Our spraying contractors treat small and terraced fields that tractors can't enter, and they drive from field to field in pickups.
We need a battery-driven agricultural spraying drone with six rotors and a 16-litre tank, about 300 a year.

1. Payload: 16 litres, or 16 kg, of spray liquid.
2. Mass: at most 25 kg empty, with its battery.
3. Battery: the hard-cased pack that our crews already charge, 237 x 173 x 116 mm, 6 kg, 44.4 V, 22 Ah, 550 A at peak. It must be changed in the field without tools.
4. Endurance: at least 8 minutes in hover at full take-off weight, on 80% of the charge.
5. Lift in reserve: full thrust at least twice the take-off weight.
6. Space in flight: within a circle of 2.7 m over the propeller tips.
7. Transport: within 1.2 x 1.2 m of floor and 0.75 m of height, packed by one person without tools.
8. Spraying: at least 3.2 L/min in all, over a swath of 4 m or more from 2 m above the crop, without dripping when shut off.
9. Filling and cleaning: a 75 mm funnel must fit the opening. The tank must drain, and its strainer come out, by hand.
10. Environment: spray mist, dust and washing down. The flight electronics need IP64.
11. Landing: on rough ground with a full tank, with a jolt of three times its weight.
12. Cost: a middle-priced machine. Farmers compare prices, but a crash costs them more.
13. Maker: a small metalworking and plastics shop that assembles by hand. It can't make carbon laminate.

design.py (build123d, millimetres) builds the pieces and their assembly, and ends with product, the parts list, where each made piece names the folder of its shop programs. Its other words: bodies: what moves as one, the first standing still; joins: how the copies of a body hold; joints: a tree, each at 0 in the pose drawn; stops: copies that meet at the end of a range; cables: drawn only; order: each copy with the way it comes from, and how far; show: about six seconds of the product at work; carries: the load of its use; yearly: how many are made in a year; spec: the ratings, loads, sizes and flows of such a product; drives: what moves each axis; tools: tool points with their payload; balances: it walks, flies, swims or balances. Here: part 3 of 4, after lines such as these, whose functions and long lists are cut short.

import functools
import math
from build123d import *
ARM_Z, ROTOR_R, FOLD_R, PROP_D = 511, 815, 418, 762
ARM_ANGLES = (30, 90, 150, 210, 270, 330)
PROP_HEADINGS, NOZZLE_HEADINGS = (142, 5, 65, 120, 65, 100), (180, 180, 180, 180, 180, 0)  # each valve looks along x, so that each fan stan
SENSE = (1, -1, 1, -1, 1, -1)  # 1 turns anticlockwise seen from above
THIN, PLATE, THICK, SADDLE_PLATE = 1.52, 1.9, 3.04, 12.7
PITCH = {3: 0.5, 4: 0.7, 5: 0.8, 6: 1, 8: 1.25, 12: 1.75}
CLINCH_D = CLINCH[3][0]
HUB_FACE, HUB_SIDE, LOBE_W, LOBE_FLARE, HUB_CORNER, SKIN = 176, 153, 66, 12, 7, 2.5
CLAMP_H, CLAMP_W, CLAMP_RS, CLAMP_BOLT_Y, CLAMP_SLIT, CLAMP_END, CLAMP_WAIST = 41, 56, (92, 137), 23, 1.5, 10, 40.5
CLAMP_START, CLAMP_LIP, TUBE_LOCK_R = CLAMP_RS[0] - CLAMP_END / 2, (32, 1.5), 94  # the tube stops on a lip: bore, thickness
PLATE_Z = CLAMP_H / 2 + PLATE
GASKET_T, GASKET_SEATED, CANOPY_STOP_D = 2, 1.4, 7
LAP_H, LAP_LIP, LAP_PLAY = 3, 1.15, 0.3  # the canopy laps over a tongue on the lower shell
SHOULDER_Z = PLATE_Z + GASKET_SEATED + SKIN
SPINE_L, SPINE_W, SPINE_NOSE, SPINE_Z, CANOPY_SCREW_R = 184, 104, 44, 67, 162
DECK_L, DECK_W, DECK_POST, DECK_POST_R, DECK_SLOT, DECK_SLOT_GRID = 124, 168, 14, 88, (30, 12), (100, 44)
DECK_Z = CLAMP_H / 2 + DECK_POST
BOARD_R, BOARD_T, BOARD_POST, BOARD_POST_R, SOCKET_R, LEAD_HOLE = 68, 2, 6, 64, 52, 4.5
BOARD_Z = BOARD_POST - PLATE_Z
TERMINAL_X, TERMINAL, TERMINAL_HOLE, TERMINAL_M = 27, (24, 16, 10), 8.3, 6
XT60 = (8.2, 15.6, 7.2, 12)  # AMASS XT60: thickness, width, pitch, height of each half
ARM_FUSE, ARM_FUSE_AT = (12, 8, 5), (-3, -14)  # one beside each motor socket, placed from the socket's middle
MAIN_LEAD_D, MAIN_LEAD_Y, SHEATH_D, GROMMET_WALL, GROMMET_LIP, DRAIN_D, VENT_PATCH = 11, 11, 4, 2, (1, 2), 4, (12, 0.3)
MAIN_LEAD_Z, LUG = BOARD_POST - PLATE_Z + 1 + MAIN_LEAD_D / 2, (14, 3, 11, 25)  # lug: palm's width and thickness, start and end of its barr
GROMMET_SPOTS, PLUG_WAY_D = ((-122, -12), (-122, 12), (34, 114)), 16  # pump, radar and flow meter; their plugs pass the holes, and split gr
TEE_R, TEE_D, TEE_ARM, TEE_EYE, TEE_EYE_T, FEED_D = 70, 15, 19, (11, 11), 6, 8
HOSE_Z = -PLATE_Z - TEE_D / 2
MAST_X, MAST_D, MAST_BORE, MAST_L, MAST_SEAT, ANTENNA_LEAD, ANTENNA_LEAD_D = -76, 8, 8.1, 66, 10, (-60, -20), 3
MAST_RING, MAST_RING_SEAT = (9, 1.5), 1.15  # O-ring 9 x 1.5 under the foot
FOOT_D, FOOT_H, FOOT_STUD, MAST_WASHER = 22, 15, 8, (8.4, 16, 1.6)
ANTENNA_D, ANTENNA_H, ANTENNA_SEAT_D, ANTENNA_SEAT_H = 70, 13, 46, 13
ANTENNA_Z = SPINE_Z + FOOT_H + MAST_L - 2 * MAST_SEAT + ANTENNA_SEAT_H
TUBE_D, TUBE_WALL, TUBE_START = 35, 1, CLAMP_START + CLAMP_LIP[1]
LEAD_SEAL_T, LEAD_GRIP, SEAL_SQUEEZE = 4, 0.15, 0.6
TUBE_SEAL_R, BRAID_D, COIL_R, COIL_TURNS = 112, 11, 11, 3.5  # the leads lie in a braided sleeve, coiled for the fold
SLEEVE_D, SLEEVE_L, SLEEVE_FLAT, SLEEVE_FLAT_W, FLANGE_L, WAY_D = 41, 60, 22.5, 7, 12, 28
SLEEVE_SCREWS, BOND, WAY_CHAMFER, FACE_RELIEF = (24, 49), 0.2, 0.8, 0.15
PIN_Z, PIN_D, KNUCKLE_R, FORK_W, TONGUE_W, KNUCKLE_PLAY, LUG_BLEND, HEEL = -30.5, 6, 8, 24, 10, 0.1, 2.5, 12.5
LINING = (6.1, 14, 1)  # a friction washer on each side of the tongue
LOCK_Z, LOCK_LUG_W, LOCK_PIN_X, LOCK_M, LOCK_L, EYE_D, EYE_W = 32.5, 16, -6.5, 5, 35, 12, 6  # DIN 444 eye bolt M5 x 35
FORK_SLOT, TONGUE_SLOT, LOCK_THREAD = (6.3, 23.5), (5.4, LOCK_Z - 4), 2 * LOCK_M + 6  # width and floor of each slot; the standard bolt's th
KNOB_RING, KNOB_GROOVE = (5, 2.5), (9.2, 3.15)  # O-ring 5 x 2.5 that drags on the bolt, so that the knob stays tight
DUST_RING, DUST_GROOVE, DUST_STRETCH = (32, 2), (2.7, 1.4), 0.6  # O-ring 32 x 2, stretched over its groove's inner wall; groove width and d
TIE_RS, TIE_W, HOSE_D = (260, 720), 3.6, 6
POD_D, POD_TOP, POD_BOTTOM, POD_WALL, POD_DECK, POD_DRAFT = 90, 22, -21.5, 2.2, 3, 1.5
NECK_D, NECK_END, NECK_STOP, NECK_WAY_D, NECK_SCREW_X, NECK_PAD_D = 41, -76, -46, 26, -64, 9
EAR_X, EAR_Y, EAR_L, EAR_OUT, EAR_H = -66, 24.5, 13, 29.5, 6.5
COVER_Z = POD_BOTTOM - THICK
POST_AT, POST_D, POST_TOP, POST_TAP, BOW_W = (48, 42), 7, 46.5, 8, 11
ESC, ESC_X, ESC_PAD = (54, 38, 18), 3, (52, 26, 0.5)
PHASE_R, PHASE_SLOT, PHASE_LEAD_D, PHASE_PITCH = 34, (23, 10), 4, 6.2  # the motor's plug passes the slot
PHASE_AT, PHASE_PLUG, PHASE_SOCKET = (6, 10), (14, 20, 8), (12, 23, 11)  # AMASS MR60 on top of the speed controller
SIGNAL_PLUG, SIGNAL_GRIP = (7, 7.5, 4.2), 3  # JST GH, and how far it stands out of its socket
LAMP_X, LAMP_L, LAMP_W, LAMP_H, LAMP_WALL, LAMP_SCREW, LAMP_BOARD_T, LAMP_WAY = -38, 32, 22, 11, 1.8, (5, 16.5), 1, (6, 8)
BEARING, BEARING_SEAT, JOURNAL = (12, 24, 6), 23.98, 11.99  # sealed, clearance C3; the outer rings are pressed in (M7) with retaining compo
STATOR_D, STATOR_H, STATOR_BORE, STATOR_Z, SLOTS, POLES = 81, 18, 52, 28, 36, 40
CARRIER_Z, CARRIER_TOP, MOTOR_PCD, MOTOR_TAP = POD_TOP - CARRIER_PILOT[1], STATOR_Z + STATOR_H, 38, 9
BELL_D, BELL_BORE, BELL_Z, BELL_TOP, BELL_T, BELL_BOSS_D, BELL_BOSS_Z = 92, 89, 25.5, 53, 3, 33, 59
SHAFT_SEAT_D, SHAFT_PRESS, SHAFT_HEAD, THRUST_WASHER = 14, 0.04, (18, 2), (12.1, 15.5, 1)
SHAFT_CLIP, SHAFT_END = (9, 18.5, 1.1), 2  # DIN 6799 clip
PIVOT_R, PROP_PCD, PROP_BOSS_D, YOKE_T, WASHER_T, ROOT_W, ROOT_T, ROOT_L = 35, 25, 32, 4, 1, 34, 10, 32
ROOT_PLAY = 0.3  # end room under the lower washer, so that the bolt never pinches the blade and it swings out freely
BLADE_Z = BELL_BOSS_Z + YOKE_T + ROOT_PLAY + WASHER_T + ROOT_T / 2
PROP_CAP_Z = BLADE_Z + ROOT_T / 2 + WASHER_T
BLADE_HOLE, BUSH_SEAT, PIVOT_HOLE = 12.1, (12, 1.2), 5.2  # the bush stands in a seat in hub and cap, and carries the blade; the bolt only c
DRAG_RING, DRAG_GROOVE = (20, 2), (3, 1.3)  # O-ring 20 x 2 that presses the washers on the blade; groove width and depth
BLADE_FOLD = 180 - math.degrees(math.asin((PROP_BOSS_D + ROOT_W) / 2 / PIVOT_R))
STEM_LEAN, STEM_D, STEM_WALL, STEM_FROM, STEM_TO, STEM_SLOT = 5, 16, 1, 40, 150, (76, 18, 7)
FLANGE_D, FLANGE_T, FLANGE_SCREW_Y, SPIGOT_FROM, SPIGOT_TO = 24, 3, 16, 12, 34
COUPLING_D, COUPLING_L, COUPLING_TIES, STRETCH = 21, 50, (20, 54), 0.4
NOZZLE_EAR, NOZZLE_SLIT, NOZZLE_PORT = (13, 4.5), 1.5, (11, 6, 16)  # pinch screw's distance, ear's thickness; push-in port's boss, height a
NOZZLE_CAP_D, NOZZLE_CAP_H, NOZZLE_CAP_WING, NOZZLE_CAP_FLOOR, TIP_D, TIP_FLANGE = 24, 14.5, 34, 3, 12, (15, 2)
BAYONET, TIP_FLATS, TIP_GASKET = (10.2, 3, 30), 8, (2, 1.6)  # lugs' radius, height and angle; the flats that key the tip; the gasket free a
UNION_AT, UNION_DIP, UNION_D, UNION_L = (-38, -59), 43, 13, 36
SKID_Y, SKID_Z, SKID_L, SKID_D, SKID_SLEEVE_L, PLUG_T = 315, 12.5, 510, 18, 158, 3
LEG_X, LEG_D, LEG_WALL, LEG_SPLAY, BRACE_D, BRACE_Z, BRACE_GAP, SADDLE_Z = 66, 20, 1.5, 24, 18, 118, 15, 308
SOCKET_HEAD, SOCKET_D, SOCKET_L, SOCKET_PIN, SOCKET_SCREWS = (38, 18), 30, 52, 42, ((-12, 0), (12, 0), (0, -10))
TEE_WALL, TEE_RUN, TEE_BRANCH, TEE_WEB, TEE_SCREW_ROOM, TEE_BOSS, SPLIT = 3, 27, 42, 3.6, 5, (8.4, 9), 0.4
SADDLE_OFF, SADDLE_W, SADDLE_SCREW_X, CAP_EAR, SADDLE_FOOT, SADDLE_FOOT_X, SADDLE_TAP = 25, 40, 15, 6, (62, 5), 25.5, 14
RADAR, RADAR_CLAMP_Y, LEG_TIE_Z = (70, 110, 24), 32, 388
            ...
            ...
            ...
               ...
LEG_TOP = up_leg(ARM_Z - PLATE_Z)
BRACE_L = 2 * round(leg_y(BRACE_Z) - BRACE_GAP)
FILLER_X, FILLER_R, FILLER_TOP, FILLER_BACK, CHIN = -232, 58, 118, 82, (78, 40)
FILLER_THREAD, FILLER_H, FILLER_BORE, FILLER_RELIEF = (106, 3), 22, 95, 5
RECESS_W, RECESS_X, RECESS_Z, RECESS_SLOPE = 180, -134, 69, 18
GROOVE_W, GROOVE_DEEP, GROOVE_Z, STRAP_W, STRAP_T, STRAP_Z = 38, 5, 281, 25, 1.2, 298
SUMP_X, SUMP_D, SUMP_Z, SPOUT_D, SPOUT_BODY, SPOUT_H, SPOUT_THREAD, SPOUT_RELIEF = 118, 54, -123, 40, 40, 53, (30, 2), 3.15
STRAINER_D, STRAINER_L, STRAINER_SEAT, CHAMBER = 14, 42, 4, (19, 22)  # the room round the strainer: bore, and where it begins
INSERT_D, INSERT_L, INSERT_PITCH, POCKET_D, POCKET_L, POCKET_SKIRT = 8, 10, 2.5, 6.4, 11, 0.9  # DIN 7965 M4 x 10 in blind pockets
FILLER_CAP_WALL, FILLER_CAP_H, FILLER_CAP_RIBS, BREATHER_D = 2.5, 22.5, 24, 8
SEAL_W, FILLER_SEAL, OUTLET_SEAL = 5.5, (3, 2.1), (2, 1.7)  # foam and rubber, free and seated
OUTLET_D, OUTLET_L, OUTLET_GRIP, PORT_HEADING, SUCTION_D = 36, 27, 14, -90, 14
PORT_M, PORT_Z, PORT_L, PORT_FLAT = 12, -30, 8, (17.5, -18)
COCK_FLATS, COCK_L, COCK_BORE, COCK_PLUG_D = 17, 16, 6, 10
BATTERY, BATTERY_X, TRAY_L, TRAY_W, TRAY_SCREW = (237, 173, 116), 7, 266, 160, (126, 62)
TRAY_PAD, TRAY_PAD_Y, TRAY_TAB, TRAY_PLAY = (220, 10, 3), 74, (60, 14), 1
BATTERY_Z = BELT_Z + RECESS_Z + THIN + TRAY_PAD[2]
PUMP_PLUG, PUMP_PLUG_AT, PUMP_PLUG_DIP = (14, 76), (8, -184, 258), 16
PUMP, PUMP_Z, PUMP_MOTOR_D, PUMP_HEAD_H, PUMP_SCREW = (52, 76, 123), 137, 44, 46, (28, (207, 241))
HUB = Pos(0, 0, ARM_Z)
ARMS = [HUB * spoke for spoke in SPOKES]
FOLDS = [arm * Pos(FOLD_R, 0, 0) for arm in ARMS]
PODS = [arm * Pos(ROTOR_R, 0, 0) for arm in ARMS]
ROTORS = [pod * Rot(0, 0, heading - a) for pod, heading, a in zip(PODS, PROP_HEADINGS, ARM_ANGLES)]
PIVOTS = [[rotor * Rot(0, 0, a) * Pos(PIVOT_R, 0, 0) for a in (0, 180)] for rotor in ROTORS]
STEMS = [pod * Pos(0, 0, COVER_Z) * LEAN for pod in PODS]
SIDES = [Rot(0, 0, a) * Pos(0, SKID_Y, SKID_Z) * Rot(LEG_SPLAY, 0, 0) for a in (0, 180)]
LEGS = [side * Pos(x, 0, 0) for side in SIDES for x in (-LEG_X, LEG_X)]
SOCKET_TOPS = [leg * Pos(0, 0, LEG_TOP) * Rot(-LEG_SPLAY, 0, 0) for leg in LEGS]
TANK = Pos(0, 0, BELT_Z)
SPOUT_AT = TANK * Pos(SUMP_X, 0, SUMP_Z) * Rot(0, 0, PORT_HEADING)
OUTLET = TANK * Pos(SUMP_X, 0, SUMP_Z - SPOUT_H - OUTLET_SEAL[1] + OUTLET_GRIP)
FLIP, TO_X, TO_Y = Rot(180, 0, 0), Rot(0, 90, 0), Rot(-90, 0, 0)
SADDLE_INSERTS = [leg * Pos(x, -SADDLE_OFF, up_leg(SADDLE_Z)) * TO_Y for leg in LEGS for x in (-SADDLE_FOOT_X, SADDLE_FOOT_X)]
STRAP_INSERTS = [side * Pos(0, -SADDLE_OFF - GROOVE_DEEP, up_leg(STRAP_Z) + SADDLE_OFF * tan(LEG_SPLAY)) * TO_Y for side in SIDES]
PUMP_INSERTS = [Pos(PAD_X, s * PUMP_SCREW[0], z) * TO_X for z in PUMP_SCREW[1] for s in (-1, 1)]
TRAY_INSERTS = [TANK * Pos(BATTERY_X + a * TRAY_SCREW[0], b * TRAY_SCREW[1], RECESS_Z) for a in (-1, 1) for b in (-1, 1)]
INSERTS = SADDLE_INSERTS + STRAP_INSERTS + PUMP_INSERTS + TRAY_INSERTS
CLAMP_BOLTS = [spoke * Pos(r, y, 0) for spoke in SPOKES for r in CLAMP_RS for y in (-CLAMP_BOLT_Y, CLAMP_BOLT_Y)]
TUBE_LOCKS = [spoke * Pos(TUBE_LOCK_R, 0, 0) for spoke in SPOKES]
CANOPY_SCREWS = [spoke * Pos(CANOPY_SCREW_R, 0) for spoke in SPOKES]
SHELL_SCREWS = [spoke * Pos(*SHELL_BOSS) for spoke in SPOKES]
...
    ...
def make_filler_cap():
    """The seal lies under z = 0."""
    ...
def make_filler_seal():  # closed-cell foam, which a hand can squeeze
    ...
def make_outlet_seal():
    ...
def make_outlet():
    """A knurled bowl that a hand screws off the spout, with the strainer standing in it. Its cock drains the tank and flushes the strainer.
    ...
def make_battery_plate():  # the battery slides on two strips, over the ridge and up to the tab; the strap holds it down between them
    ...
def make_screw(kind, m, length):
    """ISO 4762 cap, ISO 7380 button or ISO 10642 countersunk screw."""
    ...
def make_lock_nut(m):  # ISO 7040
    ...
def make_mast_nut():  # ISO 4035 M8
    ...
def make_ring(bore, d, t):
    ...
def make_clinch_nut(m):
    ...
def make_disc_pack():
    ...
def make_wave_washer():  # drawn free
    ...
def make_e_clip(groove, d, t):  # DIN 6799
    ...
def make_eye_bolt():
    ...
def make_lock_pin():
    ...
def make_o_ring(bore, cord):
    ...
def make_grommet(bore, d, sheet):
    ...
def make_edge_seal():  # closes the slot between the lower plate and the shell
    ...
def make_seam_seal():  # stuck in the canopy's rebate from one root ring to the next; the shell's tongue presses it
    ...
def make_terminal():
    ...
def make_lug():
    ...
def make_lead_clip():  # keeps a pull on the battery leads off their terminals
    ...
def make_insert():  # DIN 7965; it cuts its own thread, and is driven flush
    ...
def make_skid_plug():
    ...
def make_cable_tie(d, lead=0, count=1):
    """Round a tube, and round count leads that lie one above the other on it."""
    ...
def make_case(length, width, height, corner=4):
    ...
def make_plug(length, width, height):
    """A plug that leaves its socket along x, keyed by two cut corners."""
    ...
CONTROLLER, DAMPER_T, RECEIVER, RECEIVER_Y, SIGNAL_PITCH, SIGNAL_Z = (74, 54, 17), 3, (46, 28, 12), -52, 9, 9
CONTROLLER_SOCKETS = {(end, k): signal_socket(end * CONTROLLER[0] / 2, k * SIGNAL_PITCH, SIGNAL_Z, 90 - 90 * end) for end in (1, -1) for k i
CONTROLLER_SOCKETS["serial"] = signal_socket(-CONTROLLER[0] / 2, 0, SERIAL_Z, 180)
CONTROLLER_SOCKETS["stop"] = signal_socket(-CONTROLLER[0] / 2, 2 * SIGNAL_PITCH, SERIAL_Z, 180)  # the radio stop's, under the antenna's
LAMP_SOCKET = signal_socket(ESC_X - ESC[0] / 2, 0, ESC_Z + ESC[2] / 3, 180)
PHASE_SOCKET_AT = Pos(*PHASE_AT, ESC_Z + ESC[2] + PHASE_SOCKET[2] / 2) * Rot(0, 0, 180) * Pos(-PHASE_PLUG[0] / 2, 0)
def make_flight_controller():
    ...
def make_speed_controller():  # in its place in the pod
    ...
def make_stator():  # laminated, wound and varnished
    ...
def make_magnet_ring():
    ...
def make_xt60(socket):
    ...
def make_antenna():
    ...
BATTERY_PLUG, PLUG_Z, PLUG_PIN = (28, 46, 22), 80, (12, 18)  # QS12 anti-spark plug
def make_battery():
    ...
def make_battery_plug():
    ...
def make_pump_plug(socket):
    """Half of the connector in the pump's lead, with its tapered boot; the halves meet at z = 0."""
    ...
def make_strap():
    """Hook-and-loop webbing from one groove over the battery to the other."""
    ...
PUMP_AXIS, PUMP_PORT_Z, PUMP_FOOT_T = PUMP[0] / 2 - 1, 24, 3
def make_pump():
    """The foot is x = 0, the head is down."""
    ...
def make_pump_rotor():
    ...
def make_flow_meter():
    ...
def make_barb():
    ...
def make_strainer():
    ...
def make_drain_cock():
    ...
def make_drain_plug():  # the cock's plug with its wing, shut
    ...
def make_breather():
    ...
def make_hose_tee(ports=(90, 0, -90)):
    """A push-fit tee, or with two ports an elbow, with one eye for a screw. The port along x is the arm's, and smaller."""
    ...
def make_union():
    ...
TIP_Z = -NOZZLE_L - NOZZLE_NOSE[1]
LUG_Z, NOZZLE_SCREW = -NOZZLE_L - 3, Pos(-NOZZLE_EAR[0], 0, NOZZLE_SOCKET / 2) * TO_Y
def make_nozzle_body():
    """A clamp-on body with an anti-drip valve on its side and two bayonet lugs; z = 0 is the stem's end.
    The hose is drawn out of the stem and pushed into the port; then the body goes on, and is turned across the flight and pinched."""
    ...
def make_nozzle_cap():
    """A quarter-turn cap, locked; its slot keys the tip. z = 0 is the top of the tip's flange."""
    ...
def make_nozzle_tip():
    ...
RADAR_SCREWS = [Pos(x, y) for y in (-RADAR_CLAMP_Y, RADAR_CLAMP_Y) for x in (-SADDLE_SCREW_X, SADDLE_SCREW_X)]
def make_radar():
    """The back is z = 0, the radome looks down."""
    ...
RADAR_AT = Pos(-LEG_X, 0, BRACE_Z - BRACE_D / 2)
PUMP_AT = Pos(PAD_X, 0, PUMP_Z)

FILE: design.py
CAP_AT = TANK * Pos(FILLER_X, 0, FILLER_TOP + FILLER_H + FILLER_SEAL[1])
MAST_AT = HUB * Pos(MAST_X, 0, SPINE_Z)
DECK_AT = HUB * Pos(0, 0, DECK_Z + THIN)
ALONG_ARM = Location(Plane.YZ)  # z along the arm, y up
BACK_ALONG_ARM = Rot(0, 0, 180) * ALONG_ARM
LAMPS = [pod * Pos(LAMP_X, 0, COVER_Z) * FLIP for pod in PODS]
SOCKETS = [arm * Pos(SOCKET_R, 0, BOARD_Z + BOARD_T) for arm in ARMS]
UNIONS = [pod * Pos(UNION_AT[0], 0, UNION_AT[1]) * Rot(0, 90 + UNION_DIP, 0) for pod in PODS]
SKID_TEES = [leg * Rot(90, 0, 0) for leg in LEGS]
BRACE_TEES = [leg * Pos(0, 0, up_leg(BRACE_Z)) * Location(Plane((0, 0, 0), (0, 0, 1), (1, 0, 0))) for leg in LEGS]
OTHER_HALF = Rot(0, 180, 0)
NOZZLES = [stem * Pos(0, 0, -STEM_TO) * Rot(0, 0, heading - a) for stem, heading, a in zip(STEMS, NOZZLE_HEADINGS, ARM_ANGLES)]
CLIP_AT, SUCTION_ENDS = HUB * CLIP_POST * Pos(0, 0, BOARD_Z), [SPOUT_AT * PORT * Pos(0, 0, 9), PUMP_AT * Pos(PUMP_AXIS, 10 - PUMP[1] / 2, PUMP_PORT_Z) * Rot(90, 0, 0)]
CONTROLLER_AT, COCK_AT = DECK_AT * Pos(0, 0, DAMPER_T), OUTLET * Pos(0, 0, -OUTLET_L)
PUMP_PLUG_PLACE = Pos(*PUMP_PLUG_AT) * Rot(0, 90 + PUMP_PLUG_DIP, 0)
LUGS = [HUB * at * Pos(0, 0, BOARD_Z + BOARD_T + TERMINAL[2]) for at in TERMINALS]
PINS = [fold * Pos(0, 0, PIN_Z) * TO_Y for fold in FOLDS]
SADDLES = [leg * Pos(0, 0, up_leg(SADDLE_Z)) for leg in LEGS]
SKID_ENDS = [side * Pos(s * (SKID_L / 2 - PLUG_T), 0, 0) * Rot(0, 90 * s, 0) for side in SIDES for s in (-1, 1)]
TEE_GRIP = SPLIT + TEE_WEB
TEE_SCREW_PLACES = [tee * at for tees, sizes in ((SKID_TEES, SKID_TEE), (BRACE_TEES, BRACE_TEE)) for tee in tees
                    for at in (tee_screws(*sizes)[0], tee_screws(*sizes)[1] * OTHER_HALF)]
SCREWS = {  # stainless, set with thread-locker
    "Clamp bolt": ("ISO4762", 4, 50), "Tube lock screw": ("ISO7380", 3, 6), "Canopy screw": ("ISO7380", 3, 8), "Shell screw": ("ISO4762", 3, 6), "Board screw": ("ISO7380", 3, 6),
    "Deck screw": ("ISO7380", 3, 6), "Hose tee screw": ("ISO4762", 3, 10), "Hinge screw": ("ISO4762", 3, 6), "Pinch screw": ("ISO4762", 4, 12), "Neck screw": ("ISO7380", 3, 6),
    "Motor screw": ("ISO4762", 4, 10), "Clip screw": ("ISO7380", 3, 6), "Cover screw": ("ISO7380", 3, 10), "Guard screw": ("ISO7380", 3, 10), "Lamp screw": ("ISO7380", 3, 6),
    "Flange screw": ("ISO7380", 3, 6), "Propeller screw": ("ISO4762", 3, 25), "Pivot bolt": ("ISO7380", 5, 30), "Socket screw": ("ISO4762", 4, 10), "Leg screw": ("ISO10642", 3, 30),
    "Tee screw": ("ISO4762", 4, 14), "Saddle screw": ("ISO4762", 4, 12), "Cap screw": ("ISO4762", 4, 20), "Radar screw": ("ISO4762", 4, 25), "Pump screw": ("ISO4762", 4, 10), "Tray screw": ("ISO7380", 4, 8),
    "Strap screw": ("ISO7380", 4, 8), "Terminal screw": ("ISO4762", TERMINAL_M, 12), "Key screw": ("ISO4762", 3, 10), "Nozzle screw": ("ISO4762", 3, 10)}


def screw(name):
    return make_screw(*SCREWS[name])


def copies(piece, places, *then):
    """The piece at each place, or at each of then within each place."""
    return [place * step * piece for place in places for step in then or [Pos()]]


def lifted(places, z, turn=Pos()):
    return [place * Pos(0, 0, z) * turn for place in places]


if __name__ == "__main__":
    assembly = Compound(children=[
        HUB * Pos(0, 0, -PLATE_Z) * make_lower_plate(),  # Lower plate-1
        HUB * Pos(0, 0, CLAMP_H / 2) * make_upper_plate(),  # Upper plate-1
        HUB * make_lower_shell(),  # Lower shell-1
        HUB * make_canopy(),  # Canopy-1
        HUB * Pos(0, 0, PLATE_Z) * make_canopy_gasket(),  # Canopy gasket-1
        HUB * make_edge_seal(),  # Edge seal-1
        *copies(make_seam_seal(), [HUB], *[Rot(0, 0, a - ARM_ANGLES[0]) * Pos(0, 0, LAP_H + GASKET_SEATED) for a in ARM_ANGLES]),  # Seam seal
        HUB * Pos(0, 0, -CLAMP_H / 2) * make_case(VENT_PATCH[0], *VENT_PATCH, 1),  # Vent patch-1
        HUB * Pos(0, 0, DECK_Z) * make_deck(),  # Deck-1
        HUB * Pos(0, 0, BOARD_Z) * make_power_board(),  # Power board-1
        *copies(make_root_clamp(), ARMS, Pos(CLAMP_START, 0, 0) * ALONG_ARM),  # Root clamp
        *copies(make_root_ring(), ARMS, Pos(HUB_FACE, 0, 0) * TO_X),  # Root ring
        *copies(screw("Clamp bolt"), [HUB], *lifted(CLAMP_BOLTS, PLATE_Z)),  # Clamp bolt
        *copies(make_clinch_nut(4), [HUB], *lifted(CLAMP_BOLTS, -PLATE_Z, FLIP)),  # Clamp nut
        *copies(screw("Tube lock screw"), [HUB], *lifted(TUBE_LOCKS, PLATE_Z)),  # Tube lock screw
        *copies(make_clinch_nut(3), [HUB], *lifted(SHELL_SCREWS + TEE_SCREWS, -CLAMP_H / 2), *lifted(CANOPY_SCREWS, CLAMP_H / 2, FLIP)),  # Clinch nut
        *copies(screw("Canopy screw"), [HUB], *lifted(CANOPY_SCREWS, SHOULDER_Z)),  # Canopy screw
        *copies(screw("Shell screw"), [HUB], *lifted(SHELL_SCREWS, -PLATE_Z - SKIN, FLIP)),  # Shell screw
        *copies(make_ring(3, CLINCH_D, BOARD_POST), [HUB], *lifted(BOARD_POSTS, -PLATE_Z)),  # Board standoff
        *copies(screw("Board screw"), [HUB], *lifted(BOARD_POSTS, BOARD_Z + BOARD_T)),  # Board screw

        *copies(make_ring(3, CLINCH_D, DECK_POST), [HUB], *lifted(DECK_POSTS, CLAMP_H / 2)),  # Deck standoff
        *copies(screw("Deck screw"), [DECK_AT], *DECK_POSTS),  # Deck screw
        *copies(make_terminal(), lifted(LUGS, -TERMINAL[2])),  # Main terminal
        *copies(make_lug(), LUGS),  # Lead lug
        *copies(screw("Terminal screw"), lifted(LUGS, LUG[1])),  # Terminal screw
        *copies(make_xt60(True), SOCKETS),  # Motor socket
        *copies(make_case(*ARM_FUSE, 1), SOCKETS, Pos(*ARM_FUSE_AT)),  # Arm fuse
        *copies(make_xt60(False), lifted(SOCKETS, XT60[3])),  # Motor plug
        DECK_AT * make_case(CONTROLLER[0] - 6, CONTROLLER[1] - 6, DAMPER_T),  # Damper pad-1
        CONTROLLER_AT * make_flight_controller(),  # Flight controller-1
        *copies(make_plug(*SIGNAL_PLUG), [CONTROLLER_AT], *CONTROLLER_SOCKETS.values()),  # Signal plug
        DECK_AT * Pos(0, RECEIVER_Y, 0) * make_case(*RECEIVER),  # Receiver-1
        DECK_AT * Pos(0, -RECEIVER_Y, 0) * make_case(*RECEIVER),  # Stop receiver-1
        *copies(make_grommet(SHEATH_D, PLUG_WAY_D, PLATE), [HUB], *[Pos(*at, -PLATE_Z) for at in GROMMET_SPOTS]),  # Grommet
        *copies(make_grommet(MAIN_LEAD_D, MAIN_LEAD_D + 2 * GROMMET_WALL, SKIN), [HUB], *lifted(MAIN_GROMMETS, MAIN_LEAD_Z * tan(2) - SKIN)),  # Lead grommet
        HUB * Pos(*ANTENNA_LEAD, SPINE_Z - SKIN) * make_grommet(ANTENNA_LEAD_D, PLUG_WAY_D, SKIN),  # Canopy grommet-1
        CLIP_AT * Pos(0, 0, -BOARD_POST) * make_ring(3, CLINCH_D, BOARD_POST),  # Clip standoff-1
        CLIP_AT * make_lead_clip(),  # Lead clip-1
        CLIP_AT * Pos(0, 0, 1) * screw("Clip screw"),  # Clip screw-1
        MAST_AT * Pos(0, 0, MAST_RING[1] / 2 - MAST_RING_SEAT) * make_o_ring(*MAST_RING),  # Mast ring-1
        MAST_AT * make_mast_foot(),  # Mast foot-1
        MAST_AT * Pos(0, 0, -SKIN) * FLIP * make_ring(*MAST_WASHER),  # Mast washer-1
        MAST_AT * Pos(0, 0, -SKIN - MAST_WASHER[2]) * FLIP * make_mast_nut(),  # Mast nut-1
        MAST_AT * Pos(0, 0, FOOT_H - MAST_SEAT) * make_mast(),  # Mast-1
        HUB * Pos(MAST_X, 0, ANTENNA_Z - ANTENNA_SEAT_H) * make_antenna_seat(),  # Antenna seat-1
        HUB * Pos(MAST_X, 0, ANTENNA_Z) * make_antenna(),  # Antenna-1
        ARMS[0] * Pos(TEE_R, 0, HOSE_Z) * make_hose_tee((0, -90)),  # Hose elbow-1
        *copies(make_hose_tee(), ARMS[1:], Pos(TEE_R, 0, HOSE_Z)),  # Hose tee
        *copies(screw("Hose tee screw"), [HUB], *lifted(TEE_SCREWS, -PLATE_Z - TEE_EYE_T, FLIP)),  # Hose tee screw

        *copies(make_inner_tube(), ARMS, Pos(TUBE_START, 0, 0)),  # Inner tube
        *copies(make_hinge_fork(), FOLDS, ALONG_ARM),  # Hinge fork
        *copies(make_hinge_tongue(), FOLDS, BACK_ALONG_ARM),  # Hinge tongue
        *copies(make_ring(*LINING), PINS, Pos(0, 0, -JAW), Pos(0, 0, TONGUE_W / 2)),  # Friction washer
        *copies(make_hinge_pin(), PINS, Rot(0, 0, 180)),  # Hinge pin
        *copies(screw("Key screw"), FOLDS, Pos(-FLANGE_L, KEY_X, PIN_Z) * Rot(0, -90, 0)),  # Key screw
        *copies(make_disc_pack(), lifted(PINS, FORK_W / 2)),  # Disc spring pack
        *copies(make_lock_nut(PIN_D), lifted(PINS, FORK_W / 2 + DISC_PACK)),  # Pin nut
        *copies(make_tube_seal(), ARMS, *[Pos(r, 0, 0) * ALONG_ARM for r in (TUBE_SEAL_R, FOLD_R + FLANGE_L)]),  # Tube seal
        *copies(make_o_ring(*DUST_RING), FOLDS, ALONG_ARM * Pos(0, 0, DUST_RING[1] / 2 - DUST_GROOVE[1])),  # Dust ring
        *copies(make_eye_bolt(), FOLDS, Pos(LOCK_PIN_X, 0, LOCK_Z)),  # Eye bolt
        *copies(make_lock_pin(), FOLDS, Pos(LOCK_PIN_X, -LOCK_LUG_W / 2, LOCK_Z) * TO_Y),  # Lock pin
        *copies(make_lock_knob(), FOLDS, Pos(FLANGE_L, 0, LOCK_Z) * TO_X),  # Lock knob
        *copies(make_o_ring(*KNOB_RING), FOLDS, Pos(FLANGE_L + KNOB_FLOOR + KNOB_GROOVE[1] / 2, 0, LOCK_Z) * TO_X),  # Knob ring
        *copies(screw("Hinge screw"), FOLDS, *[Pos(s * x, 0, -SLEEVE_FLAT) * FLIP for s in (-1, 1) for x in SLEEVE_SCREWS]),  # Hinge screw
        *copies(make_outer_tube(), FOLDS, Pos(FLANGE_L, 0, 0)),  # Outer tube
        *copies(make_cable_tie(TUBE_D, HOSE_D), ARMS, *[Pos(r, 0, 0) * TO_X for r in TIE_RS]),  # Cable tie

        *copies(make_pod(), PODS),  # Pod
        *copies(screw("Pinch screw"), PODS, Pos(EAR_X, EAR_Y, EAR_H)),  # Pinch screw
        *copies(screw("Neck screw"), PODS, Pos(NECK_SCREW_X, 0, POD_TOP)),  # Neck screw
        *copies(make_pod_cover(), lifted(PODS, COVER_Z)),  # Pod cover
        *copies(screw("Cover screw"), PODS, *lifted(COVER_SCREWS, COVER_Z, FLIP)),  # Cover screw
        *copies(make_case(*ESC_PAD, 1), PODS, Pos(ESC_X, 0, POD_BOTTOM)),  # Thermal pad
        *copies(make_speed_controller(), PODS),  # Speed controller
        *copies(make_plug(*PHASE_PLUG), PODS, PHASE_SOCKET_AT),  # Phase plug
        *copies(make_plug(*SIGNAL_PLUG), PODS, LAMP_SOCKET),  # Lamp plug
        *copies(make_phase_seal(), PODS, Pos(PHASE_R, 0, DECK_TOP - (POD_DECK + LEAD_SEAL_T) / 2)),  # Phase seal
        *copies(make_guard_post(), PODS, *lifted(GUARD_POSTS, POD_BOTTOM)),  # Guard post
        *copies(make_guard_bow(), lifted(PODS, POST_TOP)),  # Guard bow
        *copies(screw("Guard screw"), PODS, *lifted(GUARD_POSTS, COVER_Z, FLIP), *lifted(GUARD_POSTS, POST_TOP + THICK)),  # Guard screw
        *copies(make_lamp_board(), LAMPS),  # Lamp board
        *copies(make_lamp_lens(), lifted(LAMPS, LAMP_BOARD_T)),  # Lamp lens
        *copies(screw("Lamp screw"), LAMPS, *lifted(LAMP_SCREWS, LAMP_BOARD_T + LAMP_WALL)),  # Lamp screw

        *copies(make_stator_carrier(), PODS),  # Stator carrier
        *copies(screw("Motor screw"), PODS, *lifted(MOTOR_SCREWS, POD_TOP - POD_DECK, FLIP)),  # Motor screw
        *copies(make_stator(), PODS),  # Stator
        *copies(make_ring(16, BEARING[1], BEARING[2]), PODS, Pos(0, 0, CARRIER_Z), Pos(0, 0, CARRIER_TOP - BEARING[2])),  # Bearing outer ring
        *copies(make_ring(BEARING[0], 15.8, BEARING[2]), ROTORS, Pos(0, 0, CARRIER_Z), Pos(0, 0, CARRIER_TOP - BEARING[2])),  # Bearing inner ring
        *copies(make_bearing_spacer(), lifted(ROTORS, CARRIER_Z + BEARING[2] + 0.1)),  # Bearing spacer
        *copies(make_bell(), ROTORS),  # Bell
        *copies(make_magnet_ring(), ROTORS),  # Magnet ring
        *copies(make_shaft(), ROTORS),  # Shaft
        *copies(make_wave_washer(), lifted(ROTORS, CARRIER_TOP)),  # Wave washer
        *copies(make_thrust_washer(), lifted(ROTORS, CARRIER_Z - THRUST_WASHER[2])),  # Thrust washer
        *copies(make_e_clip(*SHAFT_CLIP), lifted(ROTORS, SHAFT_CLIP_Z - SHAFT_CLIP[2])),  # Shaft clip

        *copies(make_propeller_hub(), lifted(ROTORS, BELL_BOSS_Z)),  # Propeller hub
        *copies(make_propeller_cap(), lifted(ROTORS, PROP_CAP_Z)),  # Propeller cap
        *copies(screw("Propeller screw"), ROTORS, *lifted(PROP_SCREWS, PROP_CAP_Z + THICK)),  # Propeller screw
        *copies(make_left_blade(), lifted(sum(PIVOTS[0::2], []), BLADE_Z)),  # Left blade
        *copies(make_right_blade(), lifted(sum(PIVOTS[1::2], []), BLADE_Z)),  # Right blade
        *copies(make_blade_bush(), lifted(sum(PIVOTS, []), BELL_BOSS_Z + YOKE_T - BUSH_SEAT[1])),  # Blade bush
        *copies(make_o_ring(*DRAG_RING), lifted(sum(PIVOTS, []), BELL_BOSS_Z + YOKE_T - DRAG_GROOVE[1] + DRAG_RING[1] / 2)),  # Drag ring
        *copies(make_ring(BLADE_HOLE, PROP_BOSS_D, WASHER_T), sum(PIVOTS, []), Pos(0, 0, BELL_BOSS_Z + YOKE_T + ROOT_PLAY), Pos(0, 0, PROP_CAP_Z - WASHER_T)),  # Blade washer
        *copies(screw("Pivot bolt"), lifted(sum(PIVOTS, []), BELL_BOSS_Z, FLIP)),  # Pivot bolt
        *copies(make_lock_nut(5), lifted(sum(PIVOTS, []), PROP_CAP_Z + THICK)),  # Pivot nut

        *copies(make_stem_flange(), STEMS),  # Stem flange
        *copies(screw("Flange screw"), PODS, *lifted(FLANGE_SCREWS, COVER_Z - FLANGE_T * cos(STEM_LEAN), FLIP)),  # Flange screw
        *copies(make_stem_coupling(), lifted(STEMS, -SPIGOT_FROM - COUPLING_L)),  # Stem coupling
        *copies(make_stem(), lifted(STEMS, -STEM_TO)),  # Stem
        *copies(make_cable_tie(COUPLING_D), STEMS, *[Pos(0, 0, -z) for z in COUPLING_TIES]),  # Coupling tie
        *copies(make_nozzle_body(), NOZZLES),  # Nozzle body
        *copies(screw("Nozzle screw"), NOZZLES, NOZZLE_SCREW * Pos(0, 0, NOZZLE_EAR[1] + NOZZLE_SLIT / 2)),  # Nozzle screw
        *copies(make_ring(HOSE_D, TIP_FLANGE[0], TIP_GASKET[0]), lifted(NOZZLES, TIP_Z)),  # Nozzle gasket
        *copies(make_nozzle_tip(), lifted(NOZZLES, TIP_Z)),  # Nozzle tip
        *copies(make_nozzle_cap(), lifted(NOZZLES, TIP_Z)),  # Nozzle cap
        *copies(make_union(), UNIONS),  # Hose union

        *copies(make_leg_socket(), lifted(LEGS, LEG_TOP)),  # Leg socket
        *copies(screw("Socket screw"), SOCKET_TOPS, *[Pos(*at, PLATE) for at in SOCKET_SCREWS]),  # Socket screw
        *copies(make_leg(), lifted(LEGS, SKID_D / 2)),  # Leg
        *copies(screw("Leg screw"), LEGS, Pos(SOCKET_D / 2 - 0.14, 0, LEG_TOP - SOCKET_PIN) * TO_X),  # Leg screw
        LEGS[3] * Pos(0, 0, up_leg(LEG_TIE_Z)) * make_cable_tie(LEG_D, SHEATH_D, 2),  # Leg tie-1
        *copies(make_skid(), SIDES, Pos(PLUG_T - SKID_L / 2, 0, 0) * TO_X),  # Skid
        *copies(make_skid_sleeve(), lifted(SKID_ENDS, -SKID_SLEEVE_L)),  # Skid sleeve
        *copies(make_skid_plug(), SKID_ENDS),  # Skid plug
        *copies(make_skid_tee(), SKID_TEES, Pos(), OTHER_HALF),  # Skid tee
        *copies(make_brace(), [Pos(x, -BRACE_L / 2, BRACE_Z) * TO_Y for x in (-LEG_X, LEG_X)]),  # Brace
        *copies(make_left_brace_tee(), BRACE_TEES),  # Left brace tee
        *copies(make_right_brace_tee(), BRACE_TEES, OTHER_HALF),  # Right brace tee
        *copies(screw("Tee screw"), lifted(TEE_SCREW_PLACES, TEE_GRIP)),  # Tee screw
        RADAR_AT * make_radar(),  # Radar-1
        *copies(make_radar_clamp(), [Pos(-LEG_X, y, BRACE_Z) * Rot(90, 0, 0) for y in (-RADAR_CLAMP_Y, RADAR_CLAMP_Y)]),  # Radar clamp
        *copies(screw("Radar screw"), [RADAR_AT], *lifted(RADAR_SCREWS, BRACE_D / 2 + CLAMP_EAR_Y)),  # Radar screw

        TANK * make_tank(),  # Tank-1
        TANK * Pos(FILLER_X, 0, FILLER_TOP) * make_filler_neck(),  # Filler neck-1
        SPOUT_AT * make_spout(),  # Spout-1
        *copies(make_insert(), INSERTS),  # Tank insert
        *copies(make_tank_saddle(), SADDLES),  # Tank saddle
        *copies(make_saddle_cap(), SADDLES),  # Saddle cap
        *copies(screw("Cap screw"), SADDLES, *[Pos(x, CLAMP_EAR_Y) * TO_Y for x in (-SADDLE_SCREW_X, SADDLE_SCREW_X)]),  # Cap screw
        *copies(screw("Saddle screw"), lifted(SADDLE_INSERTS, SADDLE_FOOT[1])),  # Saddle screw
        CAP_AT * make_filler_cap(),  # Filler cap-1
        CAP_AT * Pos(0, 0, -FILLER_SEAL[0]) * make_filler_seal(),  # Filler seal-1
        CAP_AT * Pos(0, 0, FILLER_CAP_WALL) * make_breather(),  # Breather-1
        OUTLET * make_outlet(),  # Outlet-1
        OUTLET * Pos(0, 0, -OUTLET_GRIP) * make_outlet_seal(),  # Outlet seal-1
        OUTLET * Pos(0, 0, -OUTLET_GRIP - STRAINER_SEAT) * make_strainer(),  # Strainer-1
        COCK_AT * make_drain_cock(),  # Drain cock-1
        COCK_AT * Pos(0, 0, -COCK_L / 2) * make_drain_plug(),  # Drain cock plug-1
        SPOUT_AT * PORT * make_barb(),  # Hose barb-1
        *copies(make_ring(SUCTION_D, SUCTION_D + 1.2, 5), lifted(SUCTION_ENDS, 2)),  # Hose clamp
        PUMP_AT * make_pump(),  # Pump-1
        PUMP_PLUG_PLACE * make_pump_plug(False),  # Pump plug-1
        PUMP_PLUG_PLACE * FLIP * make_pump_plug(True),  # Pump socket-1
        PUMP_AT * Pos(PUMP_AXIS, 0, 0) * make_pump_rotor(),  # Pump rotor-1
        PUMP_AT * Pos(PUMP_AXIS, PUMP[1] / 2 - 6, PUMP_PORT_Z) * TO_Y * make_flow_meter(),  # Flow meter-1
        *copies(screw("Pump screw"), lifted(PUMP_INSERTS, PUMP_FOOT_T)),  # Pump screw
        TANK * Pos(BATTERY_X, 0, RECESS_Z) * make_battery_plate(),  # Battery plate-1
        *copies(screw("Tray screw"), lifted(TRAY_INSERTS, THIN)),  # Tray screw
        *copies(make_case(*TRAY_PAD, 1), [TANK * Pos(BATTERY_X, y, RECESS_Z + THIN) for y in (-TRAY_PAD_Y, TRAY_PAD_Y)]),  # Battery pad
        Pos(BATTERY_X, 0, BATTERY_Z) * make_battery(),  # Battery-1
        Pos(BATTERY_X + BATTERY[0] / 2, 0, BATTERY_Z + PLUG_Z) * make_battery_plug(),  # Battery plug-1
        Pos() * make_strap(),  # Strap-1
        *copies(screw("Strap screw"), lifted(STRAP_INSERTS, STRAP_T)),  # Strap screw
    ])


# ---- The product
def made(name, material, finish, **more):
    return {name: {"folder": name.lower().replace(" ", "_"), "material": material, "finish": finish, **more}}


def bought(name, what, finish=None, material=None, grams=None, **more):
    return {name: {"bought": what, **{key: value for key, value in (("finish", finish), ("material", material), ("grams", grams)) if value}, **more}}


def thread(male, d, pitch, start, end):
    return {"male": male, "d": d, "pitch": pitch, "from": list(start), "to": list(end)}


ALLOY, HARD_ALLOY, NYLON = "aluminium 6061-T6", "aluminium 7075-T6", "PA6-GF30"
BLACK, POWDER, BLACK_PLASTIC, RED, NATURAL = "black anodised", "#161618 paint", "#18181a plastic", "#e01818 plastic", "#f1efe6 plastic"
MOTOR_NAME = "frameless brushless outrunner motor 8118, 100 rpm/V, 44.4 V 60 A"
PUMP_NAME = "diaphragm pump with brushless motor and driver, 48 V 60 W, 5 L/min, 3.5 bar, IP67"
COCK_NAME = "quarter-turn drain cock M12, bore 6, with captive O-ring"
PIECES = [
    *(made(name, ALLOY, BLACK) for name in ("Lower plate", "Upper plate", "Deck", "Inner tube", "Outer tube", "Leg", "Skid", "Brace", "Mast", "Stem")),
    *(made(name, ALLOY, BLACK) for name in ("Root clamp", "Mast foot", "Hinge fork", "Hinge tongue", "Lock knob", "Pod cover", "Guard post", "Guard bow", "Stator carrier", "Bell", "Leg socket",
                                             "Saddle cap", "Radar clamp", "Bearing spacer")),
    *(made(name, HARD_ALLOY, BLACK) for name in ("Propeller hub", "Propeller cap", "Blade bush")),
    *(made(name, NYLON, BLACK_PLASTIC) for name in ("Left blade", "Right blade", "Stem flange", "Skid tee", "Left brace tee", "Right brace tee")),
    made("Battery plate", "aluminium 5052-H32", BLACK), made("Tank saddle", ALLOY, "aluminium"), made("Antenna seat", ALLOY, "red anodised"), made("Canopy", "ASA", RED), made("Lower shell", "ASA", RED), made("Canopy gasket", "foam", "black foam"), made("Root ring", "rubber EPDM", "black rubber"),
    made("Power board", "FR4", "black plastic"), made("Lamp board", "FR4", "white plastic"), made("Lamp lens", "PC", "#3fe07a plastic"),
    *(made(name, "stainless steel 303", "stainless steel") for name in ("Hinge pin", "Thrust washer")), made("Shaft", "stainless steel 420", "stainless steel"),
    made("Pod", "aluminium A380", POWDER), made("Stem coupling", "silicone", "black rubber"), made("Skid sleeve", "foam", "black foam"),
    *(made(name, "rubber EPDM", "black rubber") for name in ("Tube seal", "Phase seal")),
    made("Tank", "HDPE", NATURAL), made("Filler neck", "HDPE", NATURAL, threads=[thread(True, *FILLER_THREAD, (0, 0, FILLER_H), (0, 0, FILLER_RELIEF))]),
    made("Spout", "HDPE", BLACK_PLASTIC, threads=[thread(True, *SPOUT_THREAD, (0, 0, -SPOUT_H), (0, 0, SPOUT_ROOT[1]))]),
    made("Filler cap", "PP", "#f3e6e6 plastic", threads=[thread(False, *FILLER_THREAD, (0, 0, FILLER_CAP_WALL - FILLER_CAP_H), (0, 0, -FILLER_RELIEF))]),
    made("Outlet", "acetal (POM)", BLACK_PLASTIC, threads=[thread(False, *SPOUT_THREAD, (0, 0, 0), (0, 0, SPOUT_RELIEF - OUTLET_GRIP))]),
    made("Filler seal", "foam", "white foam"), made("Outlet seal", "rubber FKM", "black rubber"),

    *(bought(name, f"{kind} M{m}x{length}", "stainless steel") for name, (kind, m, length) in SCREWS.items()),
    bought("Clamp nut", "CLINCH M4"), bought("Pin nut", f"ISO7040 M{PIN_D}"), bought("Pivot nut", "ISO7040 M5"), bought("Mast nut", "ISO4035 M8"), bought("Mast washer", "ISO7089 M8"), bought("Clinch nut", "CLINCH M3"),
    bought("Board standoff", f"STANDOFF M3x{BOARD_POST}"), bought("Deck standoff", f"STANDOFF M3x{DECK_POST}"), bought("Clip standoff", f"STANDOFF M3x{BOARD_POST}"),
    bought("Blade washer", "nylon washer 12 x 32 x 1", "white plastic", "PA6", 0.8), bought("Drag ring", "ORING 20x2"),
    bought("Friction washer", "friction washer 6 x 14 x 1, phenolic brake lining", "brown plastic", "phenolic laminate", 0.2),
    bought("Disc spring pack", "six stainless disc springs DIN 2093 A 12.5 in two nests of three, 2 kN as fitted", "stainless steel", "stainless spring steel 301", 3),
    bought("Wave washer", "wave spring washer 12.2 x 15.5 x 0.25, 1.6 high, for bearing preload", "stainless steel", "stainless spring steel 301", 0.15, flexible=True),
    bought("Shaft clip", f"DIN6799 {SHAFT_CLIP[0]}"), bought("Knob ring", "ORING 5x2.5"), bought("Mast ring", "ORING 9x1.5"),
    bought("Eye bolt", "eye bolt DIN 444 M5 x 35", "stainless steel", "stainless steel 304", 8, threads=[thread(True, LOCK_M, PITCH[LOCK_M], (LOCK_L, 0, 0), (LOCK_L - LOCK_THREAD, 0, 0))]),
    bought("Lock pin", f"ISO2338 {LOCK_M}x{LOCK_LUG_W}", "stainless steel"), bought("Dust ring", "ORING 32x2"), bought("Bearing outer ring", "BEARING 6901"), bought("Bearing inner ring", "BEARING 6901"),
    bought("Stator", MOTOR_NAME, "copper", "steel", 330),
    bought("Magnet ring", MOTOR_NAME, "steel", "steel", 120),
    bought("Speed controller", "potted FOC speed controller 12S 80 A with MR60 motor socket and 5 V lamp output, IP67", BLACK_PLASTIC, "aluminium", 80),
    bought("Thermal pad", "double-sided thermal tape 0.5 mm", "white plastic", "acrylic", 1),
    bought("Flight controller", "flight controller with IMU and barometer, 5 V 3 W", "dark grey paint", "aluminium", 90),
    bought("Damper pad", "self-adhesive damping foam pad 68 x 48 x 3", "grey foam", "foam", 2),

    bought("Battery pad", "self-adhesive nylon glide strip 10 x 3", BLACK_PLASTIC, "PA6", 7),
    bought("Receiver", "2.4 GHz radio receiver and data link, 5 V 1 W", BLACK_PLASTIC, "ABS", 20),
    bought("Stop receiver", "radio stop receiver with its hand-held stop button, 5 V 0.5 W", BLACK_PLASTIC, "ABS", 20),
    bought("Arm fuse", "surface-mount fuse 80 A, 75 V DC, opening within 0.2 s at 550 A", "white plastic", "FR4", 2),
    bought("Antenna", "dual satellite receiver with compass, 5 V 1 W", "white plastic", "ASA", 45),
    bought("Radar", "terrain radar 24 GHz, 12 V 2 W, IP67", BLACK_PLASTIC, "PC", 150, threads=[thread(False, 4, PITCH[4], at.position, at.position - Vector(0, 0, 10)) for at in RADAR_SCREWS]),
    bought("Motor socket", "XT60 board socket 60 A", "yellow plastic", "PA6", 4), bought("Motor plug", "XT60 plug 60 A", "yellow plastic", "PA6", 4),
    bought("Battery", "hard-cased lithium-polymer battery 12S 44.4 V 22 Ah 25C with handle, protection board, fuse and thermistor", BLACK_PLASTIC, "ABS", 6000),
    bought("Battery plug", "QS12 anti-spark plug, 250 A continuous, 500 A peak", BLACK_PLASTIC, "PA6", 70),
    bought("Main terminal", "solder-in screw terminal M6, tinned copper, 400 A", "tin", "copper", 30, threads=[thread(False, TERMINAL_M, PITCH[TERMINAL_M], (0, 0, TERMINAL[2]), (0, 0, -BOARD_T))]),
    bought("Lead lug", "crimped tube lug 25 mm2 M6, tinned copper", "tin", "copper", 12),
    bought("Phase plug", "MR60 three-pole plug 60 A", "yellow plastic", "PA6", 5),
    *(bought(f"Pump {half}", f"in-line {half}, four poles, 5 A, IP67", BLACK_PLASTIC, "PA6", 6) for half in ("plug", "socket")),
    *(bought(name, "JST GH locking plug", "white plastic", "PA6", 0.2) for name in ("Signal plug", "Lamp plug")),
    bought("Strap", "hook-and-loop battery strap 25 mm with eyelets", "black fabric", "fabric", 20, flexible=True),
    bought("Grommet", "split rubber grommet 16 x 4", "black rubber", "rubber", 1.5), bought("Canopy grommet", "split rubber grommet 16 x 3", "black rubber", "rubber", 1.5),
    bought("Lead grommet", "rubber grommet 15 x 11", "black rubber", "rubber", 1), bought("Vent patch", "membrane vent 12 on self-adhesive polyester backing, IP67", "white plastic", "PET", 0.1),
    bought("Edge seal", "self-adhesive EPDM sponge strip 4 x 6, by the metre", "black foam", "foam", 5), bought("Seam seal", "self-adhesive EPDM sponge strip 2 x 2, by the metre", "black foam", "foam", 0.3),
    bought("Lead clip", "twin cable clamp 2 x 11", BLACK_PLASTIC, "PA6", 2), bought("Hose clamp", "stepless ear clamp 14", "stainless steel", "stainless steel 304", 1),
    *(bought(name, "cable tie 3.6 x 200", BLACK_PLASTIC, "PA6", 0.6, flexible=True) for name in ("Cable tie", "Coupling tie", "Leg tie")), bought("Skid plug", "rubber tube plug 18", "black rubber", "rubber", 3),
    bought("Tank insert", f"screw-in insert DIN 7965 M4 x {INSERT_L}", "brass", "brass C360", 2.5,
           threads=[thread(male, d, pitch, (0, 0, 0), (0, 0, -INSERT_L)) for male, d, pitch in ((False, 4, PITCH[4]), (True, INSERT_D, -INSERT_PITCH))]),
    bought("Pump", PUMP_NAME, BLACK_PLASTIC, NYLON, 308, threads=[thread(False, 12, 1, (PUMP_AXIS, PUMP[1] / 2 - 6, PUMP_PORT_Z), (PUMP_AXIS, PUMP[1] / 2 - 16, PUMP_PORT_Z))]),
    bought("Pump rotor", PUMP_NAME, "steel", "steel", 80),
    bought("Flow meter", "turbine flow meter 0.3 to 6 L/min, 5 V", BLACK_PLASTIC, "acetal (POM)", 25, threads=[thread(True, 12, 1, (0, 0, 0), (0, 0, -9))]),
    bought("Hose barb", "hose barb M12 x 10 with captive O-ring", BLACK_PLASTIC, "acetal (POM)", 3, threads=[thread(True, PORT_M, PITCH[PORT_M], (0, 0, 0), (0, 0, -PORT_L))]),
    bought("Drain cock", COCK_NAME, BLACK_PLASTIC, "PP", 6, threads=[thread(True, PORT_M, PITCH[PORT_M], (0, 0, 0), (0, 0, PORT_L))]), bought("Drain cock plug", COCK_NAME, BLACK_PLASTIC, "PP", 2),
    bought("Strainer", "tube strainer 14 x 42, 50 mesh", "stainless steel", "stainless steel 316", 4), bought("Breather", "snap-in breather vent 8", "white plastic", "PP", 1),
    bought("Hose tee", "push-fit reducing tee 8-6-8", BLACK_PLASTIC, "acetal (POM)", 8), bought("Hose elbow", "push-fit reducing elbow 8-6", BLACK_PLASTIC, "acetal (POM)", 6),
    bought("Hose union", "push-fit union 6", BLACK_PLASTIC, "acetal (POM)", 5),
    bought("Nozzle body", "clamp-on nozzle body for 16 mm tube, with anti-drip valve and 6 mm push-in port", BLACK_PLASTIC, "PP", 22,
           threads=[thread(False, 3, PITCH[3], *[(NOZZLE_SCREW * Pos(0, 0, -NOZZLE_SLIT / 2 - z)).position for z in (0, NOZZLE_EAR[1])])]),
    bought("Nozzle cap", "quarter-turn nozzle cap with 8 mm slot", "#12804a plastic", "PA6", 3),
    bought("Nozzle gasket", "nozzle seat gasket 15 x 6 x 2", "black rubber", "rubber FKM", 0.5),
    bought("Nozzle tip", "flat fan tip 110-015 with 8 mm flats, 0.6 L/min at 3 bar", "#12804a plastic", "acetal (POM)", 1)]


def of(piece, k=0, count=1):
    """The names of the k-th set of count copies."""
    return [f"{piece}-{k * count + i + 1}" for i in range(count)]


def one(piece, k=0):
    return f"{piece}-{k + 1}"


def point(frame, x=0, y=0, z=0):
    return [round(v, 3) for v in (frame * Pos(x, y, z)).position]


def way(frame, x=0, y=0, z=1):
    return [round(v, 5) for v in (frame * Pos(x, y, z)).position - frame.position]


SIX, FOUR, ABOVE, BELOW = range(6), range(4), [0, 0, 1], [0, 0, -1]
BLADE_NAMES = [of("Left blade" if sense > 0 else "Right blade", k // 2, 2) for k, sense in enumerate(SENSE)]
OUTER_ARM = {"Hinge tongue": 1, "Outer tube": 1, "Pod": 1, "Pinch screw": 1, "Neck screw": 1, "Pod cover": 1, "Cover screw": 4, "Thermal pad": 1, "Speed controller": 1, "Guard post": 2, "Guard bow": 1,
             "Guard screw": 4, "Lamp board": 1, "Lamp lens": 1, "Lamp screw": 2, "Stator carrier": 1, "Motor screw": 4, "Stator": 1, "Bearing outer ring": 2, "Stem flange": 1,
             "Flange screw": 2, "Stem coupling": 1, "Coupling tie": 2, "Stem": 1, "Nozzle body": 1, "Nozzle gasket": 1, "Nozzle tip": 1, "Nozzle cap": 1, "Hose union": 1,
             "Friction washer": 2, "Phase plug": 1, "Lamp plug": 1, "Phase seal": 1, "Nozzle screw": 1}
ROTOR = {"Bell": 1, "Magnet ring": 1, "Shaft": 1, "Bearing inner ring": 2, "Thrust washer": 1, "Shaft clip": 1, "Propeller hub": 1, "Propeller cap": 1, "Propeller screw": 4,
         "Blade bush": 2, "Blade washer": 4, "Pivot bolt": 2, "Pivot nut": 2, "Drag ring": 2, "Wave washer": 1, "Bearing spacer": 1}
UNLOCKED, UNSCREWED, SWUNG, FOLDED = 5 * 360, 23 * 360, 181, 90
PARKED = [(90 + a - heading + 90) % 180 - 90 for a, heading in zip(ARM_ANGLES, PROP_HEADINGS)]  # the hub across the arm
TOP_RPM, PUMP_RPM, PEAK_THRUST = 4440, 3000, 147


def stowed(k):
    """Joint values that lay both blades of a propeller back along their arm."""
    side = 1 if sin(PROP_HEADINGS[k] + PARKED[k] - ARM_ANGLES[k]) > 0 else -1
    return {f"rotor {k + 1}": PARKED[k], f"blade {k + 1}a": 90 * side, f"blade {k + 1}b": -90 * side}


BODIES, JOINTS, STOPS, JOINS = {"frame": ["Lower plate-1"]}, [], [], []
for k in SIX:
    n = k + 1
    BODIES[f"arm {n}"] = [copy for piece, count in OUTER_ARM.items() for copy in of(piece, k, count)] + of("Hinge screw", 2 * k + 1, 2) + of("Cable tie", 2 * k + 1) + of("Tube seal", 2 * k + 1)
    BODIES[f"bolt {n}"], BODIES[f"knob {n}"] = of("Eye bolt", k), of("Lock knob", k) + of("Knob ring", k)
    BODIES[f"rotor {n}"] = [copy for piece, count in ROTOR.items() for copy in of(piece, k, count)]
    JOINTS += [{"name": f"fold {n}", "type": "hinge", "on": "frame", "moves": f"arm {n}", "at": point(FOLDS[k], z=PIN_Z), "axis": way(FOLDS[k], 0, 1, 0), "range": [0, FOLDED],
                "after": {f"lock {n}": UNLOCKED, f"bolt {n}": SWUNG, **stowed(k)}, "holds_by": [one("Friction washer", 2 * k + 1), one("Hinge fork", k)]},
               {"name": f"bolt {n}", "type": "hinge", "on": "frame", "moves": f"bolt {n}", "at": point(FOLDS[k], LOCK_PIN_X, 0, LOCK_Z), "axis": way(FOLDS[k], 0, -1, 0), "range": [0, SWUNG],
                "after": {f"lock {n}": UNLOCKED}, "holds_by": [one("Lock knob", k), one("Hinge tongue", k)]},
               {"name": f"lock {n}", "type": "screw", "on": f"bolt {n}", "moves": f"knob {n}", "at": point(FOLDS[k], z=LOCK_Z), "axis": way(FOLDS[k], 1, 0, 0), "pitch": PITCH[LOCK_M],
                "range": [0, UNSCREWED], "comes_out": True},
               {"name": f"rotor {n}", "type": "hinge", "on": f"arm {n}", "moves": f"rotor {n}", "at": point(PODS[k], z=STATOR_Z), "axis": ABOVE}]
    STOPS += [{"joint": f"fold {n}", "at": end, "between": [one("Hinge tongue", k), one("Hinge fork", k)]} for end in (0, FOLDED)]
    for i, letter in enumerate("ab"):
        BODIES[f"blade {n}{letter}"] = [BLADE_NAMES[k][i]]
        JOINTS.append({"name": f"blade {n}{letter}", "type": "hinge", "on": f"rotor {n}", "moves": f"blade {n}{letter}", "at": point(PIVOTS[k][i], z=BLADE_Z), "axis": ABOVE,
                       "range": [-math.floor(BLADE_FOLD), math.floor(BLADE_FOLD)], "holds_by": [one("Blade washer", 4 * k + 2 * i), BLADE_NAMES[k][i]]})
    JOINS += [[one(a, k), one(b, k), how] for a, b, how in (
        ("Root ring", "Inner tube", "press"), ("Pod", "Outer tube", "clamp"), ("Stator", "Stator carrier", "glue"), ("Magnet ring", "Bell", "glue"), ("Shaft", "Bell", "press"),
        ("Root clamp", "Inner tube", "clamp"), ("Hinge fork", "Inner tube", "glue"), ("Hinge tongue", "Outer tube", "glue"), ("Lock pin", "Hinge fork", "press"),
        ("Thermal pad", "Pod cover", "glue"), ("Speed controller", "Thermal pad", "glue"), ("Stem coupling", "Stem flange", "press"), ("Stem coupling", "Stem", "press"),
        ("Nozzle body", "Stem", "clamp"), ("Dust ring", "Hinge fork", "press"), ("Phase seal", "Pod", "press"))]
    JOINS += [[washer, one("Hinge tongue", k), "glue"] for washer in of("Friction washer", k, 2)]
    JOINS += [[seal, one(tube_name, k), "press"] for seal, tube_name in zip(of("Tube seal", k, 2), ("Inner tube", "Outer tube"))]
    # Sprung contacts grip, and a hand unplugs them
    JOINS += [[one(plug, k), one(socket, k), "press"] for plug, socket in (("Motor plug", "Motor socket"), ("Phase plug", "Speed controller"), ("Lamp plug", "Speed controller"))]
    JOINS += [[tie, one("Stem coupling", k), "tie"] for tie in of("Coupling tie", k, 2)]
    JOINS += [[ring, one("Stator carrier", k), "press"] for ring in of("Bearing outer ring", k, 2)]
    JOINS += [[tie, one(tube_name, k), "tie"] for tie, tube_name in zip(of("Cable tie", k, 2), ("Inner tube", "Outer tube"))] + [[one(piece, k), "Power board-1", "solder"] for piece in ("Motor socket", "Arm fuse")]
BODIES["pump rotor"], BODIES["filler cap"] = ["Pump rotor-1"], ["Filler cap-1", "Filler seal-1", "Breather-1"]
BODIES["bowl"], BODIES["drain"] = ["Outlet-1", "Outlet seal-1", "Strainer-1", "Drain cock-1"], ["Drain cock plug-1"]
JOINTS += [{"name": "pump", "type": "hinge", "on": "frame", "moves": "pump rotor", "at": point(PUMP_AT, PUMP_AXIS, 0, PUMP_HEAD_H), "axis": ABOVE},
           {"name": "filler", "type": "screw", "on": "frame", "moves": "filler cap", "at": point(CAP_AT), "axis": ABOVE, "pitch": FILLER_THREAD[1], "range": [0, 7 * 360], "comes_out": True},
           {"name": "bowl", "type": "screw", "on": "frame", "moves": "bowl", "at": point(OUTLET), "axis": BELOW, "pitch": SPOUT_THREAD[1], "range": [0, 7 * 360], "comes_out": True},
           {"name": "drain", "type": "hinge", "on": "bowl", "moves": "drain", "at": point(COCK_AT, z=-COCK_L / 2), "axis": [0, 1, 0], "range": [0, 90], "holds_by": ["Drain cock plug-1", "Drain cock-1"]}]
JOINS += [[nut, "Lower plate-1", "press"] for nut in of("Clinch nut", 0, 12) + of("Clamp nut", 0, 24) + of("Board standoff", 0, 4) + ["Clip standoff-1"]]
JOINS += [[grommet, "Lower plate-1", "press"] for grommet in of("Grommet", 0, 3)] + [[grommet, "Lower shell-1", "press"] for grommet in of("Lead grommet", 0, 2)]
JOINS += [["Canopy grommet-1", "Canopy-1", "press"], ["Edge seal-1", "Lower shell-1", "glue"], ["Vent patch-1", "Lower plate-1", "glue"]] + [[seal, "Canopy-1", "glue"] for seal in of("Seam seal", 0, 6)]
JOINS += [[terminal, "Power board-1", "solder"] for terminal in of("Main terminal", 0, 2)]
JOINS += [[nut, "Upper plate-1", "press"] for nut in of("Clinch nut", 2, 6) + of("Deck standoff", 0, 4)]
JOINS += [["Damper pad-1", "Deck-1", "glue"], ["Flight controller-1", "Damper pad-1", "glue"], ["Receiver-1", "Deck-1", "glue"], ["Stop receiver-1", "Deck-1", "glue"], ["Canopy gasket-1", "Upper plate-1", "glue"],
          ["Leg tie-1", "Leg-4", "tie"], ["Mast-1", "Mast foot-1", "glue"], ["Antenna seat-1", "Mast-1", "glue"], ["Antenna-1", "Antenna seat-1", "glue"],
          ["Filler neck-1", "Tank-1", "weld"], ["Spout-1", "Tank-1", "weld"], ["Breather-1", "Filler cap-1", "snap"], ["Filler seal-1", "Filler cap-1", "press"], ["Strainer-1", "Outlet-1", "press"]]
JOINS += [["Battery plug-1", "Battery-1", "press"], ["Pump plug-1", "Pump socket-1", "press"]] + [[plug, "Flight controller-1", "press"] for plug in of("Signal plug", 0, len(CONTROLLER_SOCKETS))]  # sprung contacts grip, and a hand unplugs them
JOINS += [["Strap-1", "Battery-1", "tie"]]
JOINS += [[clamp, "Brace-1", "clamp"] for clamp in of("Radar clamp", 0, 2)] + [[pad, "Battery plate-1", "glue"] for pad in of("Battery pad", 0, 2)]
for k in FOUR:
    skid, leg, brace = one("Skid", k // 2), one("Leg", k), one("Brace", (0, 1, 1, 0)[k])
    JOINS += [[one("Skid sleeve", k), skid, "press"], [one("Skid plug", k), skid, "press"], [one("Saddle cap", k), leg, "clamp"], [one("Tank saddle", k), leg, "clamp"]]
    JOINS += [[half, held, "clamp"] for half in of("Skid tee", k, 2) for held in (skid, leg)]
    JOINS += [[one(half, k), held, "clamp"] for half in ("Left brace tee", "Right brace tee") for held in (leg, brace)]


# ---- Order of assembly
def put(names, direction=None, travel=60, **more):
    return {"put": names, **({"from": direction, "travel": travel} if direction else {}), **more}


def group(name, steps, direction, travel):
    return [{"group": name, "steps": steps}, put([f"@{name}"], direction, travel)]


def motor_steps(k):
    rings = [[one("Bearing outer ring", 2 * k + i), one("Bearing inner ring", 2 * k + i)] for i in (0, 1)]
    return [put(of("Stator carrier", k)), put(rings[0], BELOW, 20), put(of("Bearing spacer", k), ABOVE, 30), put(rings[1], ABOVE, 20), put(of("Stator", k), ABOVE, 40),
            *group(f"bell {k + 1}", [put(of("Bell", k)), put(of("Shaft", k), ABOVE), put(of("Wave washer", k), BELOW, 40), put(of("Magnet ring", k), BELOW, 40)], ABOVE, 50),
            put(of("Thrust washer", k), BELOW, 20), put(of("Shaft clip", k), way(ROTORS[k], -1, 0, 0), 30)]


def cover_steps(k):
    down, back = way(STEMS[k], z=-1), way(PODS[k], -1, 0, 0)
    cap = [put(of("Nozzle cap", k)), *(put(of(piece, k), way(STEMS[k]), 30) for piece in ("Nozzle tip", "Nozzle gasket"))]
    return [put(of("Pod cover", k)), put(of("Thermal pad", k), ABOVE, 30), put(of("Speed controller", k), ABOVE, 30), put([one("Phase plug", k), one("Lamp plug", k)], back, 15),
            put(of("Guard post", k, 2), ABOVE, 30), put(of("Guard screw", 2 * k, 2), BELOW, 30),
            put(of("Lamp board", k), BELOW, 20), put(of("Lamp lens", k), BELOW, 20), put(of("Lamp screw", k, 2), BELOW, 30), put(of("Stem flange", k), BELOW, 30),
            put(of("Flange screw", k, 2), BELOW, 50), *(put(of(piece, k), down, 40) for piece in ("Stem coupling", "Stem", "Nozzle body")), put(of("Nozzle screw", k), way(NOZZLES[k], 0, 1, 0), 20),
            {"group": f"cap {k + 1}", "steps": cap}, put([f"@cap {k + 1}"], down, 20, turn={"at": point(NOZZLES[k]), "axis": down, "angle": -90})]


def pod_steps(k):
    return [put(of("Pod", k)), *group(f"motor {k + 1}", motor_steps(k), ABOVE, 40), put(of("Motor screw", k, 4), BELOW, 70), put(of("Phase seal", k), BELOW, 50),
            *group(f"cover {k + 1}", cover_steps(k), BELOW, 90),
            put(of("Cover screw", k, 4), BELOW, 40), put(of("Guard bow", k), ABOVE, 30), put(of("Guard screw", 2 * k + 1, 2), ABOVE, 30)]
